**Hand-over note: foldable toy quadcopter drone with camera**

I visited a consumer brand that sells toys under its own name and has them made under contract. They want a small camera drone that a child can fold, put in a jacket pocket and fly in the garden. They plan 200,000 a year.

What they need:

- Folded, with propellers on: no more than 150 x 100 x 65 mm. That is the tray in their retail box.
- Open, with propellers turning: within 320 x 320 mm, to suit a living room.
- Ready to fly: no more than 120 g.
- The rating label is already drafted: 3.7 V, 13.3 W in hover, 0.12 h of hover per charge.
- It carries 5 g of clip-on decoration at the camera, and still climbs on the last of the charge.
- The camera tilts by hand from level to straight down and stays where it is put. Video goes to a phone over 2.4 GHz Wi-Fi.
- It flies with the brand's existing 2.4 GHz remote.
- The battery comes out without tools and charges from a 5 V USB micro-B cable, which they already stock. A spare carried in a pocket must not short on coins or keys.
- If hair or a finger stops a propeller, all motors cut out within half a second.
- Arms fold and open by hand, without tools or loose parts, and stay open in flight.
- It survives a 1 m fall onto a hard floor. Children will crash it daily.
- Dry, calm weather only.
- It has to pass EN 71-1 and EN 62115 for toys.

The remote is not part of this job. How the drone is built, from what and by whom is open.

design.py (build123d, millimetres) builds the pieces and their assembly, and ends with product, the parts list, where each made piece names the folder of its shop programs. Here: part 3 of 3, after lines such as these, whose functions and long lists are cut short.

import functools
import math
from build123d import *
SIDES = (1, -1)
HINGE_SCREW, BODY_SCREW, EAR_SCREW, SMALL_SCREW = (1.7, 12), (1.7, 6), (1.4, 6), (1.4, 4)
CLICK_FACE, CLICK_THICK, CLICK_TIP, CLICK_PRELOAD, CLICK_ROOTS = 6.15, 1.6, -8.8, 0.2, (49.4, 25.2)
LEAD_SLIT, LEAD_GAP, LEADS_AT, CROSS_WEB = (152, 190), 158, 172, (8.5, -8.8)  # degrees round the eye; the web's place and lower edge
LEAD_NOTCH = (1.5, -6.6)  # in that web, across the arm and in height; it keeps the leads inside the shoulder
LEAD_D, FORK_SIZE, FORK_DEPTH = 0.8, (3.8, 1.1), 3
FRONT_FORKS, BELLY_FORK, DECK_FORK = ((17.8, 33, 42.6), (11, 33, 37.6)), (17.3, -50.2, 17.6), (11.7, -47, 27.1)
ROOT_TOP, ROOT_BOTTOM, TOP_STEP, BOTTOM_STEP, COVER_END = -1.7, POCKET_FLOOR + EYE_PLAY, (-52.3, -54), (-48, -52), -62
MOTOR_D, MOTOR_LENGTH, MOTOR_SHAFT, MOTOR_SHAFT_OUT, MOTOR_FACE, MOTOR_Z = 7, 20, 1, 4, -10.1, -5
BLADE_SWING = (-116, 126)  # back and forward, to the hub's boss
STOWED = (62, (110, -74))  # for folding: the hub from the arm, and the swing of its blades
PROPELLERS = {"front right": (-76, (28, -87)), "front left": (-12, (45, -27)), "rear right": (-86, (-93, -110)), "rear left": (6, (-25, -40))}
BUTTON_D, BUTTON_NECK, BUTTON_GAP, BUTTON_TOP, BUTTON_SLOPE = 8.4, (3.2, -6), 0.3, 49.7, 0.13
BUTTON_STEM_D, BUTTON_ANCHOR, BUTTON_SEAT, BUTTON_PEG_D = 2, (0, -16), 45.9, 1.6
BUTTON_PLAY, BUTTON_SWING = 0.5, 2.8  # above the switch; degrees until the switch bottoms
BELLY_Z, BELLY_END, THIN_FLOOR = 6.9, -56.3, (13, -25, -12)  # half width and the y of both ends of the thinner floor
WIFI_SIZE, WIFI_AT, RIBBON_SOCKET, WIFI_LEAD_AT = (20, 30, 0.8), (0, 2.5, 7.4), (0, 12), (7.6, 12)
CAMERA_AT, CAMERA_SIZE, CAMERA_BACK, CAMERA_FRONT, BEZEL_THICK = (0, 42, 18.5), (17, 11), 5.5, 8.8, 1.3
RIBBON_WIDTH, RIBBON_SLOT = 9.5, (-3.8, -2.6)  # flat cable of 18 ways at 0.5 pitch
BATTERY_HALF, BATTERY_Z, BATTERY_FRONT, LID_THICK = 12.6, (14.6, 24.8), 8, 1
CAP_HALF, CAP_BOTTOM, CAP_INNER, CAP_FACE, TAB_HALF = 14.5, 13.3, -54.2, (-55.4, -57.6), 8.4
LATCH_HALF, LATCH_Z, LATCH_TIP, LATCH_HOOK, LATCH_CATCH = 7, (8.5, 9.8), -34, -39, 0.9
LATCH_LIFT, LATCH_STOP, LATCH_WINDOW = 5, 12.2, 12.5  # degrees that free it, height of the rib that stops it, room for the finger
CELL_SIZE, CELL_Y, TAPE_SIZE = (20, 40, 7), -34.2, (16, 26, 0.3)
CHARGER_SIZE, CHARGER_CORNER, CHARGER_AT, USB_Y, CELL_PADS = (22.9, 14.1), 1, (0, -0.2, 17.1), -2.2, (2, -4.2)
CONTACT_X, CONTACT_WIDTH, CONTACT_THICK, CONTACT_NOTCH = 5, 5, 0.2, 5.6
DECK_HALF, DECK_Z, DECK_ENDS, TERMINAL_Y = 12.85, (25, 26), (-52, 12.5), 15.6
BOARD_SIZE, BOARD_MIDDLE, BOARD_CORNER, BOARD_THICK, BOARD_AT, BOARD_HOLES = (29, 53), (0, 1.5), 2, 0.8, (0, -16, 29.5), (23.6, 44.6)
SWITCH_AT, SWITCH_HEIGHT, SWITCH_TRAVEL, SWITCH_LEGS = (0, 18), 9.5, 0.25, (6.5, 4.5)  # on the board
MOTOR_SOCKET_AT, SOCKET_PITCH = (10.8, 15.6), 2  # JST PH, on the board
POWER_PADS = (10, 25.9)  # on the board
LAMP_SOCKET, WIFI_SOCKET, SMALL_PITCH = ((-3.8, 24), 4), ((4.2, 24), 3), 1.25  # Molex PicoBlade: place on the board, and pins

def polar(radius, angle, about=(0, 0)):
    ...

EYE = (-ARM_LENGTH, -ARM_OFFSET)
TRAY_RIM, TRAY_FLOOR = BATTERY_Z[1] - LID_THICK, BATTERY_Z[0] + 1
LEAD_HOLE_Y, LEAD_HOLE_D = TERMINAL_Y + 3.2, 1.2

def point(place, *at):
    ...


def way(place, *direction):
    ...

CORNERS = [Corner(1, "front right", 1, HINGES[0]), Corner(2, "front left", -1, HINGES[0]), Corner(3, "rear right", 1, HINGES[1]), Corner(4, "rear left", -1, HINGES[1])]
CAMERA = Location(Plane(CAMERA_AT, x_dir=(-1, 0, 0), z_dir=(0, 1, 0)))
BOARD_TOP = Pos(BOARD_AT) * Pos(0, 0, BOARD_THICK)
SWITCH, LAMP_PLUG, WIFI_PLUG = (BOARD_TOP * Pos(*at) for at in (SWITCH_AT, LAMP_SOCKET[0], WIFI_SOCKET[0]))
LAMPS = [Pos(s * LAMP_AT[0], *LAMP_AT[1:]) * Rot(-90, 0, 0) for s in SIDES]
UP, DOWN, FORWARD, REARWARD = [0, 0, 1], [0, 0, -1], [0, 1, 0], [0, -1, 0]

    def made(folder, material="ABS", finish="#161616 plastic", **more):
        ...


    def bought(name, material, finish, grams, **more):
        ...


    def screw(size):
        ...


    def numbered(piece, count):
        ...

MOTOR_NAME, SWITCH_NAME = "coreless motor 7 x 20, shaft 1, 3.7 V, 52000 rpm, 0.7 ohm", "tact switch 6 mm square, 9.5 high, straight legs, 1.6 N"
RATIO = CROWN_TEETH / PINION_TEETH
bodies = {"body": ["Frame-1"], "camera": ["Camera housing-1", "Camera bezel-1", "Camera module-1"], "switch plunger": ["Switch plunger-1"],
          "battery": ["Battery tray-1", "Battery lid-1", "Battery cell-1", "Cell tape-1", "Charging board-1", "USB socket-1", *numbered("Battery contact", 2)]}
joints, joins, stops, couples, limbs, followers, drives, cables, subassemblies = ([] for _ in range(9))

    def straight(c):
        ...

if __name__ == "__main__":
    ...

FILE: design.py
    def stowed(c):
        """Both blades laid back along the arm, for folding."""
        turn, swings = STOWED
        pose = {f"{c.name} blade {k + 1}": c.hand * swings[k] - c.swings[k] for k in (0, 1)}
        return {**pose, f"{c.name} rotor": (c.heading + c.hand * turn - PROPELLERS[c.name][0]) % (360 * c.hand)}

    for c in CORNERS:
        arm, rotor, motor, click = (f"{c.name} {what}" for what in ("arm", "rotor", "motor", "click"))
        outward, bushes = way(c.arm, 1, 0, 0), [c.copy("Bush"), c.copy("Lower bush")]
        cover_screws = [*c.copies("Pod screw"), c.copy("Root screw"), c.copy("Tip screw")]
        bodies[arm] = [c.arm_copy, c.cover_copy, c.copy("Motor can"), c.copy("Motor pad"), *bushes, *cover_screws]
        bodies[rotor] = [c.copy(piece) for piece in ("Rotor shaft", "Crown gear", "Thrust washer", "Lower hub", "Upper hub", "Hub screw")]
        bodies[motor] = [c.copy("Motor shaft"), c.copy("Pinion")]
        partner = CORNERS[c.number + 1] if c.front else None
        first = {**stowed(c), **({**stowed(partner), f"{partner.name} arm": partner.fold} if partner else {})}
        joints += [{"name": arm, "type": "hinge", "on": "body", "moves": arm, "at": list(c.hinge), "axis": UP, "range": sorted((0, c.fold)), "after": first, "holds_by": ["Top shell-1", c.arm_copy]},
                   {"name": rotor, "type": "hinge", "on": arm, "moves": rotor, "at": point(c.arm, 0, 0, 0), "axis": UP},
                   {"name": motor, "type": "hinge", "on": arm, "moves": motor, "at": point(c.motor, 0, 0, 0), "axis": outward}]
        stops += [{"joint": arm, "at": at, "between": [c.arm_copy, c.seat_copy]} for at in (0, c.fold)]
        for k, (place, swing, blade) in enumerate(zip(c.blades, c.swings, c.blade_copies)):
            name, other, ends = f"{c.name} blade {k + 1}", f"{c.name} blade {2 - k}", sorted(c.hand * end - swing for end in BLADE_SWING)
            bodies[name] = [blade]
            # A blade swings free, and spinning straightens it
            joints.append({"name": name, "type": "hinge", "on": rotor, "moves": name, "at": point(place, 0, 0, 0), "axis": UP, "range": ends, "after": {other: straight(c)[other]}, "holds_by": "load"})
        couples.append({"follows": motor, "drive": rotor, "ratio": -RATIO, "between": [c.copy("Pinion"), c.copy("Crown gear")]})
        # The motor gives 0.68 mN m an ampere, the rotor 2.6 behind gears of 80%: rated at 1.6 A, peak at the 2 A that the controller allows.
        # Hover takes 2.55 mN m at 5700 rpm, 1.07 A and 2.7 V. With 3.7 V at the motors the rotors run 7350 rpm and lift 1.65 times the weight;
        # behind the 0.08 ohm of cell, contacts and switches it is 1.55 on a full cell, 1.4 at half charge and 1.3 when the craft must land
        drives.append({"joint": rotor, "by": [c.copy("Motor can"), c.copy("Motor shaft")], "rated": 0.004, "peak": 0.005, "speed": 45000})
        joins += [[bushes[0], c.arm_copy, "press"], [bushes[1], c.cover_copy, "press"], [c.copy("Pinion"), c.copy("Motor shaft"), "press"],
                  [c.copy("Crown gear"), c.copy("Rotor shaft"), "press"], [c.copy("Lower hub"), c.copy("Rotor shaft"), "overmould"],
                  [c.copy("Motor pad"), c.cover_copy, "glue"], [c.copy("Motor socket"), "Flight board-1", "solder"], [c.copy("Motor plug"), c.copy("Motor socket"), "press"]]
        (x, y, _), root = c.hinge, CLICK_ROOTS[not c.front]
        x0, x1 = sorted(x - c.side * r for r in (CLICK_FACE - 1, CLICK_FACE + CLICK_THICK + 0.5))
        limbs.append({"name": click, "of": "Top shell-1", "box": [[x0, y - 5.2, c.level + CLICK_TIP - 0.1], [x1, y + 5.2, root]],
                      "at": [(x0 + x1) / 2, y, root], "axis": [0, c.side, 0], "range": [0, 3.4]})
        followers.append({"joint": click, "between": [click, c.arm_copy], "toward": -1})
        subassemblies += [
            {"group": motor, "steps": [{"put": [c.copy("Motor can"), c.copy("Motor shaft")]}, {"put": [c.copy("Pinion")], "from": outward, "travel": 6}]},
            {"group": f"{c.name} cover", "steps": [{"put": [c.cover_copy]}, {"put": [bushes[1], c.copy("Motor pad")], "from": UP, "travel": 8}]},
            {"group": f"{c.name} spindle", "steps": [{"put": [c.copy("Rotor shaft")]}, {"put": [c.copy("Lower hub")], "from": UP, "travel": 6}]},
            {"group": f"{c.name} propeller", "steps": [{"put": [c.copy("Upper hub")]}, {"put": c.blade_copies, "from": DOWN, "travel": 8},
                                                       {"put": [f"@{c.name} spindle"], "from": DOWN, "travel": 8}, {"put": [c.copy("Hub screw")], "from": UP, "travel": 6}]},
            {"group": arm, "steps": [{"put": [c.arm_copy]}, {"put": [bushes[0]], "from": UP, "travel": 5}, {"put": [f"@{motor}"], "from": DOWN, "travel": 12},
                                     {"put": [f"@{c.name} propeller"], "from": UP, "travel": 16}, {"put": [c.copy("Thrust washer")], "from": DOWN, "travel": 12},
                                     {"put": [c.copy("Crown gear")], "from": DOWN, "travel": 12}, {"put": [f"@{c.name} cover"], "from": DOWN, "travel": 10},
                                     {"put": cover_screws, "from": DOWN, "travel": 8}]}]

        # Motor leads: along the channel, round the eye's sleeve, up through its slit, past the side of the click finger and through two forks to the plug.
        # They are laid with the arm open; folding it swings the slit past the first fork, and asks for no more lead
        # The gears reverse the turn: an anticlockwise rotor takes the motor that runs clockwise seen from its shaft's end (red plus, blue minus),
        # and a clockwise rotor the anticlockwise one (white plus, black minus)
        for lead, colour in zip(SIDES, ("red", "blue") if c.hand > 0 else ("white", "black")):
            z, turn, side = MOTOR_Z - 0.2 + 0.55 * lead, LEADS_AT - 7 * lead, lead * LEAD_D / 2
            circling = [((*polar(4.35, a, EYE), z - drop), (*polar(1, a + 90), 0)) for a, drop in ((80, 0.8), (turn - 42, 0.2))]
            in_arm = [((MOTOR_FACE - MOTOR_LENGTH, 1.4 * lead, MOTOR_Z), (-1, 0, 0)), ((-38, 1.4 * lead, MOTOR_Z), (-1, 0, 0)), ((-55, 2.6, z + 0.4), (-1, 0, 0)),
                      ((EYE[0] + CROSS_WEB[0], LEAD_NOTCH[0] + side, LEAD_NOTCH[1] - 0.55), (-1, 0, 0)),
                      *circling, ((*polar(4.3, turn, EYE), ROOT_TOP - 0.3), (0, 0, 1))]
            path = [[arm, point(c.arm, x, c.hand * y, z), way(c.arm, u, c.hand * v, w)] for (x, y, z), (u, v, w) in in_arm]
            if c.front:
                (x0, y, z0), (x1, _, z1) = FRONT_FORKS
                loop = [((x0, 24.7, 44.4 - side), (0, 1, 0.1)), ((x0 + side, y, z0), (0, 1, 0)), (((x0 + x1) / 2, y + 3 + side, (z0 + z1) / 2), (-1, 0, -0.6)), ((x1 - side, y, z1), (0, -1, 0)),
                        ((x1 - side, 24, 39), (0, -1, 0.3)), ((x1 - side - 0.5, 12, 43.5), (0, -1, 0.1))]
            else:
                (x0, y0, z0), (x1, y1, z1) = BELLY_FORK, DECK_FORK
                loop = [((x0 + 0.3, -45.8, 19 - side), (0, -1, 0)), ((x0 + side, y0, z0), (0, -1, 0)), ((15.4, y0 - 2.6 - side, 20), (-0.5, 0, 1)), ((14.4, y0 - 2.8 - side, 26.6), (-0.2, 0.2, 1)),
                        ((x1 - side, y1, z1), (0, 1, 0)), ((x1 - side - 0.8, -40.5, 37), (0, 0.5, 1))]
            path += [["body", [c.side * x, y, z], [c.side * u, v, w]] for (x, y, z), (u, v, w) in loop]
            path.append(["body", point(c.socket, -lead * SOCKET_PITCH / 2, 0, 8), DOWN])
            cables.append({"d": LEAD_D, "finish": f"{colour} plastic", "through": path})

    # Electrics. VBAT: the cell, 3.7 V and 10 A, 3.6 A in hover, 6.9 A at full throttle and 8.4 A at most, through the charging board's copper, the two battery contacts
    # and the two spring contacts, then by 20 AWG leads to J1 of the flight board; they are soldered while the deck is on the bench. Pulling the battery cuts everything.
    # VSW, 0.35 A: VBAT behind Q5, which the power switch wakes and the controller holds on; it feeds the lamps, the Wi-Fi board and the regulator.
    # +3V0, 60 mA, from that regulator: controller, radio, inertial sensor, barometer.
    # Motors, 1.1 A each in hover and 1.6 A at full throttle: low-side transistors Q1 to Q4 (5 A), sockets J2 to J5 (JST PH, 2 A), two 28 AWG leads through each arm's eye.
    # Each transistor stands on a shunt of 20 milliohms, R20 to R23, that the controller reads in every pulse (55 counts at 2 A). It shortens the pulses to hold a motor
    # to 2 A rms, and shuts all four off when one has shown a blocked rotor (5 A pulses, 100 mV) for 0.2 s, by which time its can has warmed by under 1 K.
    # Lamps, 10 mA each: J8, switched by Q7. Wi-Fi board, 0.25 A and a serial line: J6; the camera hangs on its ribbon. Aerial: 31 mm of wire on J7.
    # Charging: USB 5 V into the module's own board, 0.26 A into the cell. The stop is a key of the remote, which shuts Q1 to Q4.
    for s, colour in zip(SIDES, ("red", "black")):
        cables.append({"d": 1.4, "finish": f"{colour} rubber", "through": [
            ["body", [s * CONTACT_X, LEAD_HOLE_Y, DECK_Z[1] + CONTACT_THICK], UP], ["body", [s * (CONTACT_X + POWER_PADS[0]) / 2, 14.4, 36], [0.5 * s, -1, 0]],
            ["body", point(BOARD_TOP, s * POWER_PADS[0], POWER_PADS[1], 0), DOWN]]})
        cables.append({"d": 1.1, "finish": f"{colour} rubber", "through": [
            ["battery", [s * CELL_PADS[0], CELL_Y + CELL_SIZE[1] / 2, TRAY_RIM - 2], FORWARD], ["battery", point(Pos(CHARGER_AT), s * CELL_PADS[0], CELL_PADS[1], BOARD_THICK), DOWN]]})
    for s, place in zip(SIDES, LAMPS):
        for lead, colour in zip(SIDES, ("red", "black")):
            pin = s * (1 + lead / 2) * SMALL_PITCH
            cables.append({"d": 0.6, "finish": f"{colour} plastic", "through": [
                ["body", point(place, s * lead * 1.25, 0, -4), REARWARD], ["body", [s * 13, 39.5 - 0.4 * lead, 39.5], [-s, -0.3, 0]], ["body", [s * (5 + 0.4 * lead), 31, 40], [-0.3 * s, -1, 0]],
                ["body", point(LAMP_PLUG, pin, 6, 11), REARWARD], ["body", point(LAMP_PLUG, pin, 0, 5.7), DOWN]]})
    ribbon = sum(RIBBON_SLOT) / 2
    cables += [
        {"d": 1.4, "finish": "grey plastic", "through": [["body", point(Pos(WIFI_AT) * Pos(WIFI_LEAD_AT), 0, 1.75, 1.5), FORWARD], ["body", [7, 22.6, 14.5], UP], ["body", [5, 23.4, 30], UP],
                                                        ["body", point(WIFI_PLUG, 0, 6, 11), REARWARD], ["body", point(WIFI_PLUG, 0, 0, 5.7), DOWN]]},
        {"d": 0.3, "finish": "orange plastic", "through": [["camera", point(CAMERA, 0, ribbon, 1), REARWARD], ["camera", point(CAMERA, 0, ribbon, -CAMERA_BACK - 0.3), REARWARD],
                                                          ["body", [0, 33.6, 13.6], DOWN], ["body", [0, 30, 12.3], REARWARD], ["body", [0, 25.6, 15], UP], ["body", [0, 23.4, 18.5], REARWARD],
                                                          ["body", [0, 21.2, 14], DOWN], ["body", point(Pos(WIFI_AT) * Pos(RIBBON_SOCKET), 0, 1.75, 1.7), REARWARD]]}]

    joints += [{"name": "camera tilt", "type": "hinge", "on": "body", "moves": "camera", "at": list(CAMERA_AT), "axis": [-1, 0, 0], "range": [0, 90], "holds_by": ["Friction pad-1", "Camera housing-1"]},
               {"name": "battery", "type": "slide", "on": "body", "moves": "battery", "at": [0, CAP_INNER, BATTERY_Z[0]], "axis": REARWARD, "range": [0, 68], "comes_out": True,
                "after": {"battery latch": LATCH_LIFT}, "holds_by": ["Battery tray-1", "Belly-1"]},
               {"name": "switch plunger", "type": "slide", "on": "body", "moves": "switch plunger", "at": point(SWITCH, 0, 0, SWITCH_HEIGHT), "axis": DOWN, "range": [0, SWITCH_TRAVEL]}]
    limbs += [{"name": "battery latch", "of": "Battery tray-1", "box": [[-LATCH_HALF - 0.1, CAP_INNER + 0.1, BELLY_Z], [LATCH_HALF + 0.1, LATCH_TIP + 0.1, LATCH_Z[1] + 0.1]],
               "at": [0, CAP_INNER, sum(LATCH_Z) / 2], "axis": [1, 0, 0], "range": [0, LATCH_LIFT]},
              {"name": "power button", "of": "Power button-1", "box": [[-BUTTON_D, BUTTON_ANCHOR[1] + 2.5, 38], [BUTTON_D, BUTTON_D, 52]],
               "at": [0, BUTTON_ANCHOR[1] + 2.5, BUTTON_SEAT - 0.5], "axis": [-1, 0, 0], "range": [0, BUTTON_SWING]}]
    stops += [{"joint": "camera tilt", "at": at, "between": ["Camera housing-1", stop]} for at, stop in ((0, "Frame-1"), (90, "Belly-1"))]
    followers.append({"joint": "switch plunger", "between": ["Switch plunger-1", "power button"], "toward": -1})
    opened = {name: value for c in CORNERS for name, value in straight(c).items()}

    product = {
        "name": "foldable toy quadcopter drone",
        "yearly": 200000,
        "pieces": {
            "Top shell": made("top_shell"), "Power button": made("power_button"), "Frame": made("frame"), "Belly": made("belly"), "Battery deck": made("battery_deck"),
            "Nose grille": made("nose_grille", "PC", "#2a2c30 plastic"),
            "Arm A": made("arm_a"), "Arm B": made("arm_b"), "Front pod cover": made("front_pod_cover"), "Rear pod cover": made("rear_pod_cover"),
            "Pinion": made("pinion", "acetal (POM)", "white plastic"), "Crown gear": made("crown_gear", "PA6", "white plastic"),
            "Rotor shaft": made("rotor_shaft", "stainless steel 304", "steel"),
            "Lower hub": made("lower_hub", "PA6"), "Upper hub": made("upper_hub"),
            "Propeller blade A": made("blade_a", "PP"), "Propeller blade B": made("blade_b", "PP"),
            "Camera housing": made("camera_housing"), "Camera bezel": made("camera_bezel", finish="silver paint"),
            "Battery tray": made("battery_tray"), "Battery lid": made("battery_lid"),
            "Battery contact": made("battery_contact", "brass C260", "silver"), "Spring contact": made("spring_contact", "phosphor bronze", "silver", flexible=True),
            "Flight board": made("flight_board", "FR4", "green"), "Charging board": made("charging_board", "FR4", "green"),
            "Motor can": bought(MOTOR_NAME, "steel, nickel plated", "nickel", 3.31), "Motor shaft": bought(MOTOR_NAME, "stainless steel", "steel", 0.18),
            "Motor pad": bought("self-adhesive silicone pad 5 x 2.5 x 3.5", "silicone", "black rubber", 0.05),
            "Bush": bought("sintered bronze flanged bush 1.5 x 3 x 3.4, oiled", "sintered bronze", "nickel", 0.14),
            "Lower bush": bought("sintered bronze flanged bush 1.2 x 2.5 x 2.5, oiled", "sintered bronze", "nickel", 0.07),
            "Thrust washer": bought("acetal thrust washer 1.6 x 4 x 0.3", "acetal (POM)", "white plastic", 0.004),
            "Camera module": bought("camera module 0.3 MP with lens and 18-way ribbon", "plastic and glass", "black plastic", 0.6),
            "Wi-Fi board": bought("Wi-Fi camera board 2.4 GHz, 3.7 V 0.9 W", "FR4", "green", 1.8),
            "Friction pad": bought("self-adhesive silicone pad 4 x 2.5 x 1", "silicone", "black rubber", 0.012),
            "Aerial": bought("wire aerial 2.4 GHz, insulated, 31 long", "copper", "grey plastic", 0.07),
            "Lamp": {"bought": "LED 3", "finish": "clear"},
            "Battery cell": bought("lithium polymer pouch cell 702040, 3.7 V, 0.5 Ah, 20 C, with protection board and thermistor", "foil pouch, lithium polymer", "silver foil", 11.5),
            "Cell tape": bought("double-sided foam tape 16 x 26 x 0.3", "foam", "white", 0.05),
            "USB socket": bought("USB micro-B socket, surface-mounted, 5 pins, 1 A", "steel, nickel plated", "nickel", 0.3),
            "Power switch": bought(SWITCH_NAME, "PA6", "black plastic", 0.25), "Switch plunger": bought(SWITCH_NAME, "acetal (POM)", "grey plastic", 0.09),
            "Motor socket": bought("JST PH socket B2B-PH-K, 2 pins, 2 A", "PA6", "white plastic", 0.12), "Motor plug": bought("JST PH plug PHR-2, 2 pins, 2 A", "PA6", "white plastic", 0.1),
            "Lamp socket": bought("Molex PicoBlade socket 53047, 4 pins, 1 A", "PA6", "white plastic", 0.08), "Lamp plug": bought("Molex PicoBlade plug 51021, 4 pins, 1 A", "PA6", "white plastic", 0.06),
            "Wi-Fi socket": bought("Molex PicoBlade socket 53047, 3 pins, 1 A", "PA6", "white plastic", 0.07), "Wi-Fi plug": bought("Molex PicoBlade plug 51021, 3 pins, 1 A", "PA6", "white plastic", 0.05),
            "Barometer foam": bought("self-adhesive open-cell foam cap 6 x 6 x 4", "foam", "black foam", 0.01),
            "Hinge screw": screw(HINGE_SCREW), "Body screw": screw(BODY_SCREW), "Pod screw": screw(EAR_SCREW),
            "Root screw": screw(SMALL_SCREW), "Tip screw": screw(SMALL_SCREW), "Hub screw": screw(SMALL_SCREW), "Board screw": screw(SMALL_SCREW), "Terminal screw": screw(SMALL_SCREW)},
        "bodies": bodies,
        # The battery's lid is welded by ultrasound
        "joins": [*joins, ["Power button-1", "Top shell-1", "glue"], ["Camera bezel-1", "Camera housing-1", "glue"], ["Camera module-1", "Camera housing-1", "glue"], ["Wi-Fi board-1", "Belly-1", "glue"],
                  ["Battery lid-1", "Battery tray-1", "weld"], ["Cell tape-1", "Battery tray-1", "glue"], ["Battery cell-1", "Cell tape-1", "glue"],
                  ["Power switch-1", "Flight board-1", "solder"], ["Aerial-1", "Flight board-1", "solder"], *([name, "Frame-1", "glue"] for name in numbered("Friction pad", 2)),
                  ["Barometer foam-1", "Flight board-1", "glue"], ["Lamp socket-1", "Flight board-1", "solder"], ["Wi-Fi socket-1", "Flight board-1", "solder"],
                  ["Lamp plug-1", "Lamp socket-1", "press"], ["Wi-Fi plug-1", "Wi-Fi socket-1", "press"],
                  ["USB socket-1", "Charging board-1", "solder"], *([name, "Charging board-1", "solder"] for name in numbered("Battery contact", 2)), *([name, "Nose grille-1", "glue"] for name in numbered("Lamp", 2))],
        "joints": joints, "stops": stops, "couples": couples, "limbs": limbs, "followers": followers, "drives": drives, "cables": cables,
        "bends": [list(pair) for pair in zip(numbered("Spring contact", 2), numbered("Battery contact", 2))],
        "tools": [{"on": "Camera module-1", "at": point(CAMERA, 0, 0, CAMERA_FRONT), "payload_kg": 0.005}],
        "balances": True,
        "order": [
            *subassemblies,
            {"group": "camera", "steps": [{"put": ["Camera housing-1"]}, {"put": ["Camera module-1"], "from": FORWARD, "travel": 10}, {"put": ["Camera bezel-1"], "from": FORWARD, "travel": 4}]},
            {"group": "nose", "steps": [{"put": ["Nose grille-1"]}, {"put": numbered("Lamp", 2), "from": REARWARD, "travel": 8}]},
            {"group": "flight board", "steps": [{"put": ["Flight board-1"]}, {"put": ["Power switch-1", "Switch plunger-1"], "from": UP, "travel": 5},
                                                {"put": [*numbered("Motor socket", 4), "Lamp socket-1", "Wi-Fi socket-1", "Barometer foam-1", "Aerial-1"], "from": UP, "travel": 5}]},
            {"group": "deck", "steps": [{"put": ["Battery deck-1"]}, {"put": numbered("Spring contact", 2), "from": UP, "travel": 10}, {"put": numbered("Terminal screw", 2), "from": UP, "travel": 6},
                                        {"put": ["@flight board"], "from": UP, "travel": 6}, {"put": numbered("Board screw", 4), "from": UP, "travel": 6}]},
            {"group": "charger", "steps": [{"put": ["Charging board-1"]}, {"put": ["USB socket-1"], "from": UP, "travel": 5}]},
            {"group": "battery", "steps": [{"put": ["Battery tray-1"]}, {"put": ["Cell tape-1"], "from": UP, "travel": 12}, {"put": ["Battery cell-1"], "from": UP, "travel": 12},
                                           {"put": ["@charger"], "from": UP, "travel": 10}, {"put": numbered("Battery contact", 2), "from": UP, "travel": 10}, {"put": ["Battery lid-1"], "from": UP, "travel": 10}]},
            {"group": "top", "steps": [{"put": ["Top shell-1"]}, {"put": ["Power button-1"], "from": DOWN, "travel": 36}]},
            {"group": "frame", "steps": [{"put": ["Frame-1"]}, *({"put": [f"Friction pad-{k + 1}"], "from": [-s, 0, 0], "travel": 4} for k, s in enumerate(SIDES))]},
            {"put": ["Belly-1"]},
            {"put": ["Wi-Fi board-1"], "from": UP, "travel": 12},
            {"put": ["@camera"], "from": UP, "travel": 10},
            {"put": ["@frame"], "from": UP, "travel": 20},
            {"put": ["@deck"], "from": UP, "travel": 32},
            {"put": numbered("Body screw", 4), "from": DOWN, "travel": 14},
            *({"put": [f"@{c.name} arm"], "from": UP, "travel": 12} for c in reversed(CORNERS)),
            {"put": ["@nose"], "from": UP, "travel": 12},
            {"put": [*numbered("Motor plug", 4), "Lamp plug-1", "Wi-Fi plug-1"], "from": UP, "travel": 8},
            {"put": ["@top"], "from": UP, "travel": 32},
            {"put": numbered("Hinge screw", 4), "from": DOWN, "travel": 16},
            {"put": ["@battery"], "from": REARWARD, "travel": 70}],
        "show": [
            {"move": {"power button": BUTTON_SWING}, "light": True, "seconds": 0.4},
            {"move": {"power button": 0, **opened, **{f"{c.name} rotor": c.hand * 180 for c in CORNERS}}, "seconds": 0.8},
            {"move": {"camera tilt": 60, **{f"{c.name} rotor": c.hand * 1800 for c in CORNERS}}, "seconds": 2.2, "steady": True},
            {"move": {"camera tilt": 0, **{name: value + c.hand * 1800 * name.endswith("rotor") for c in CORNERS for name, value in stowed(c).items()}}, "seconds": 0.8},
            {"move": {f"{c.name} arm": c.fold for c in CORNERS if not c.front}, "seconds": 1},
            {"move": {f"{c.name} arm": c.fold for c in CORNERS if c.front}, "seconds": 1}],
        "spec": {"grams": 90, "volts": 3.7, "watts": 13.3, "run_hours": 0.12, "use": "toy"},
    }
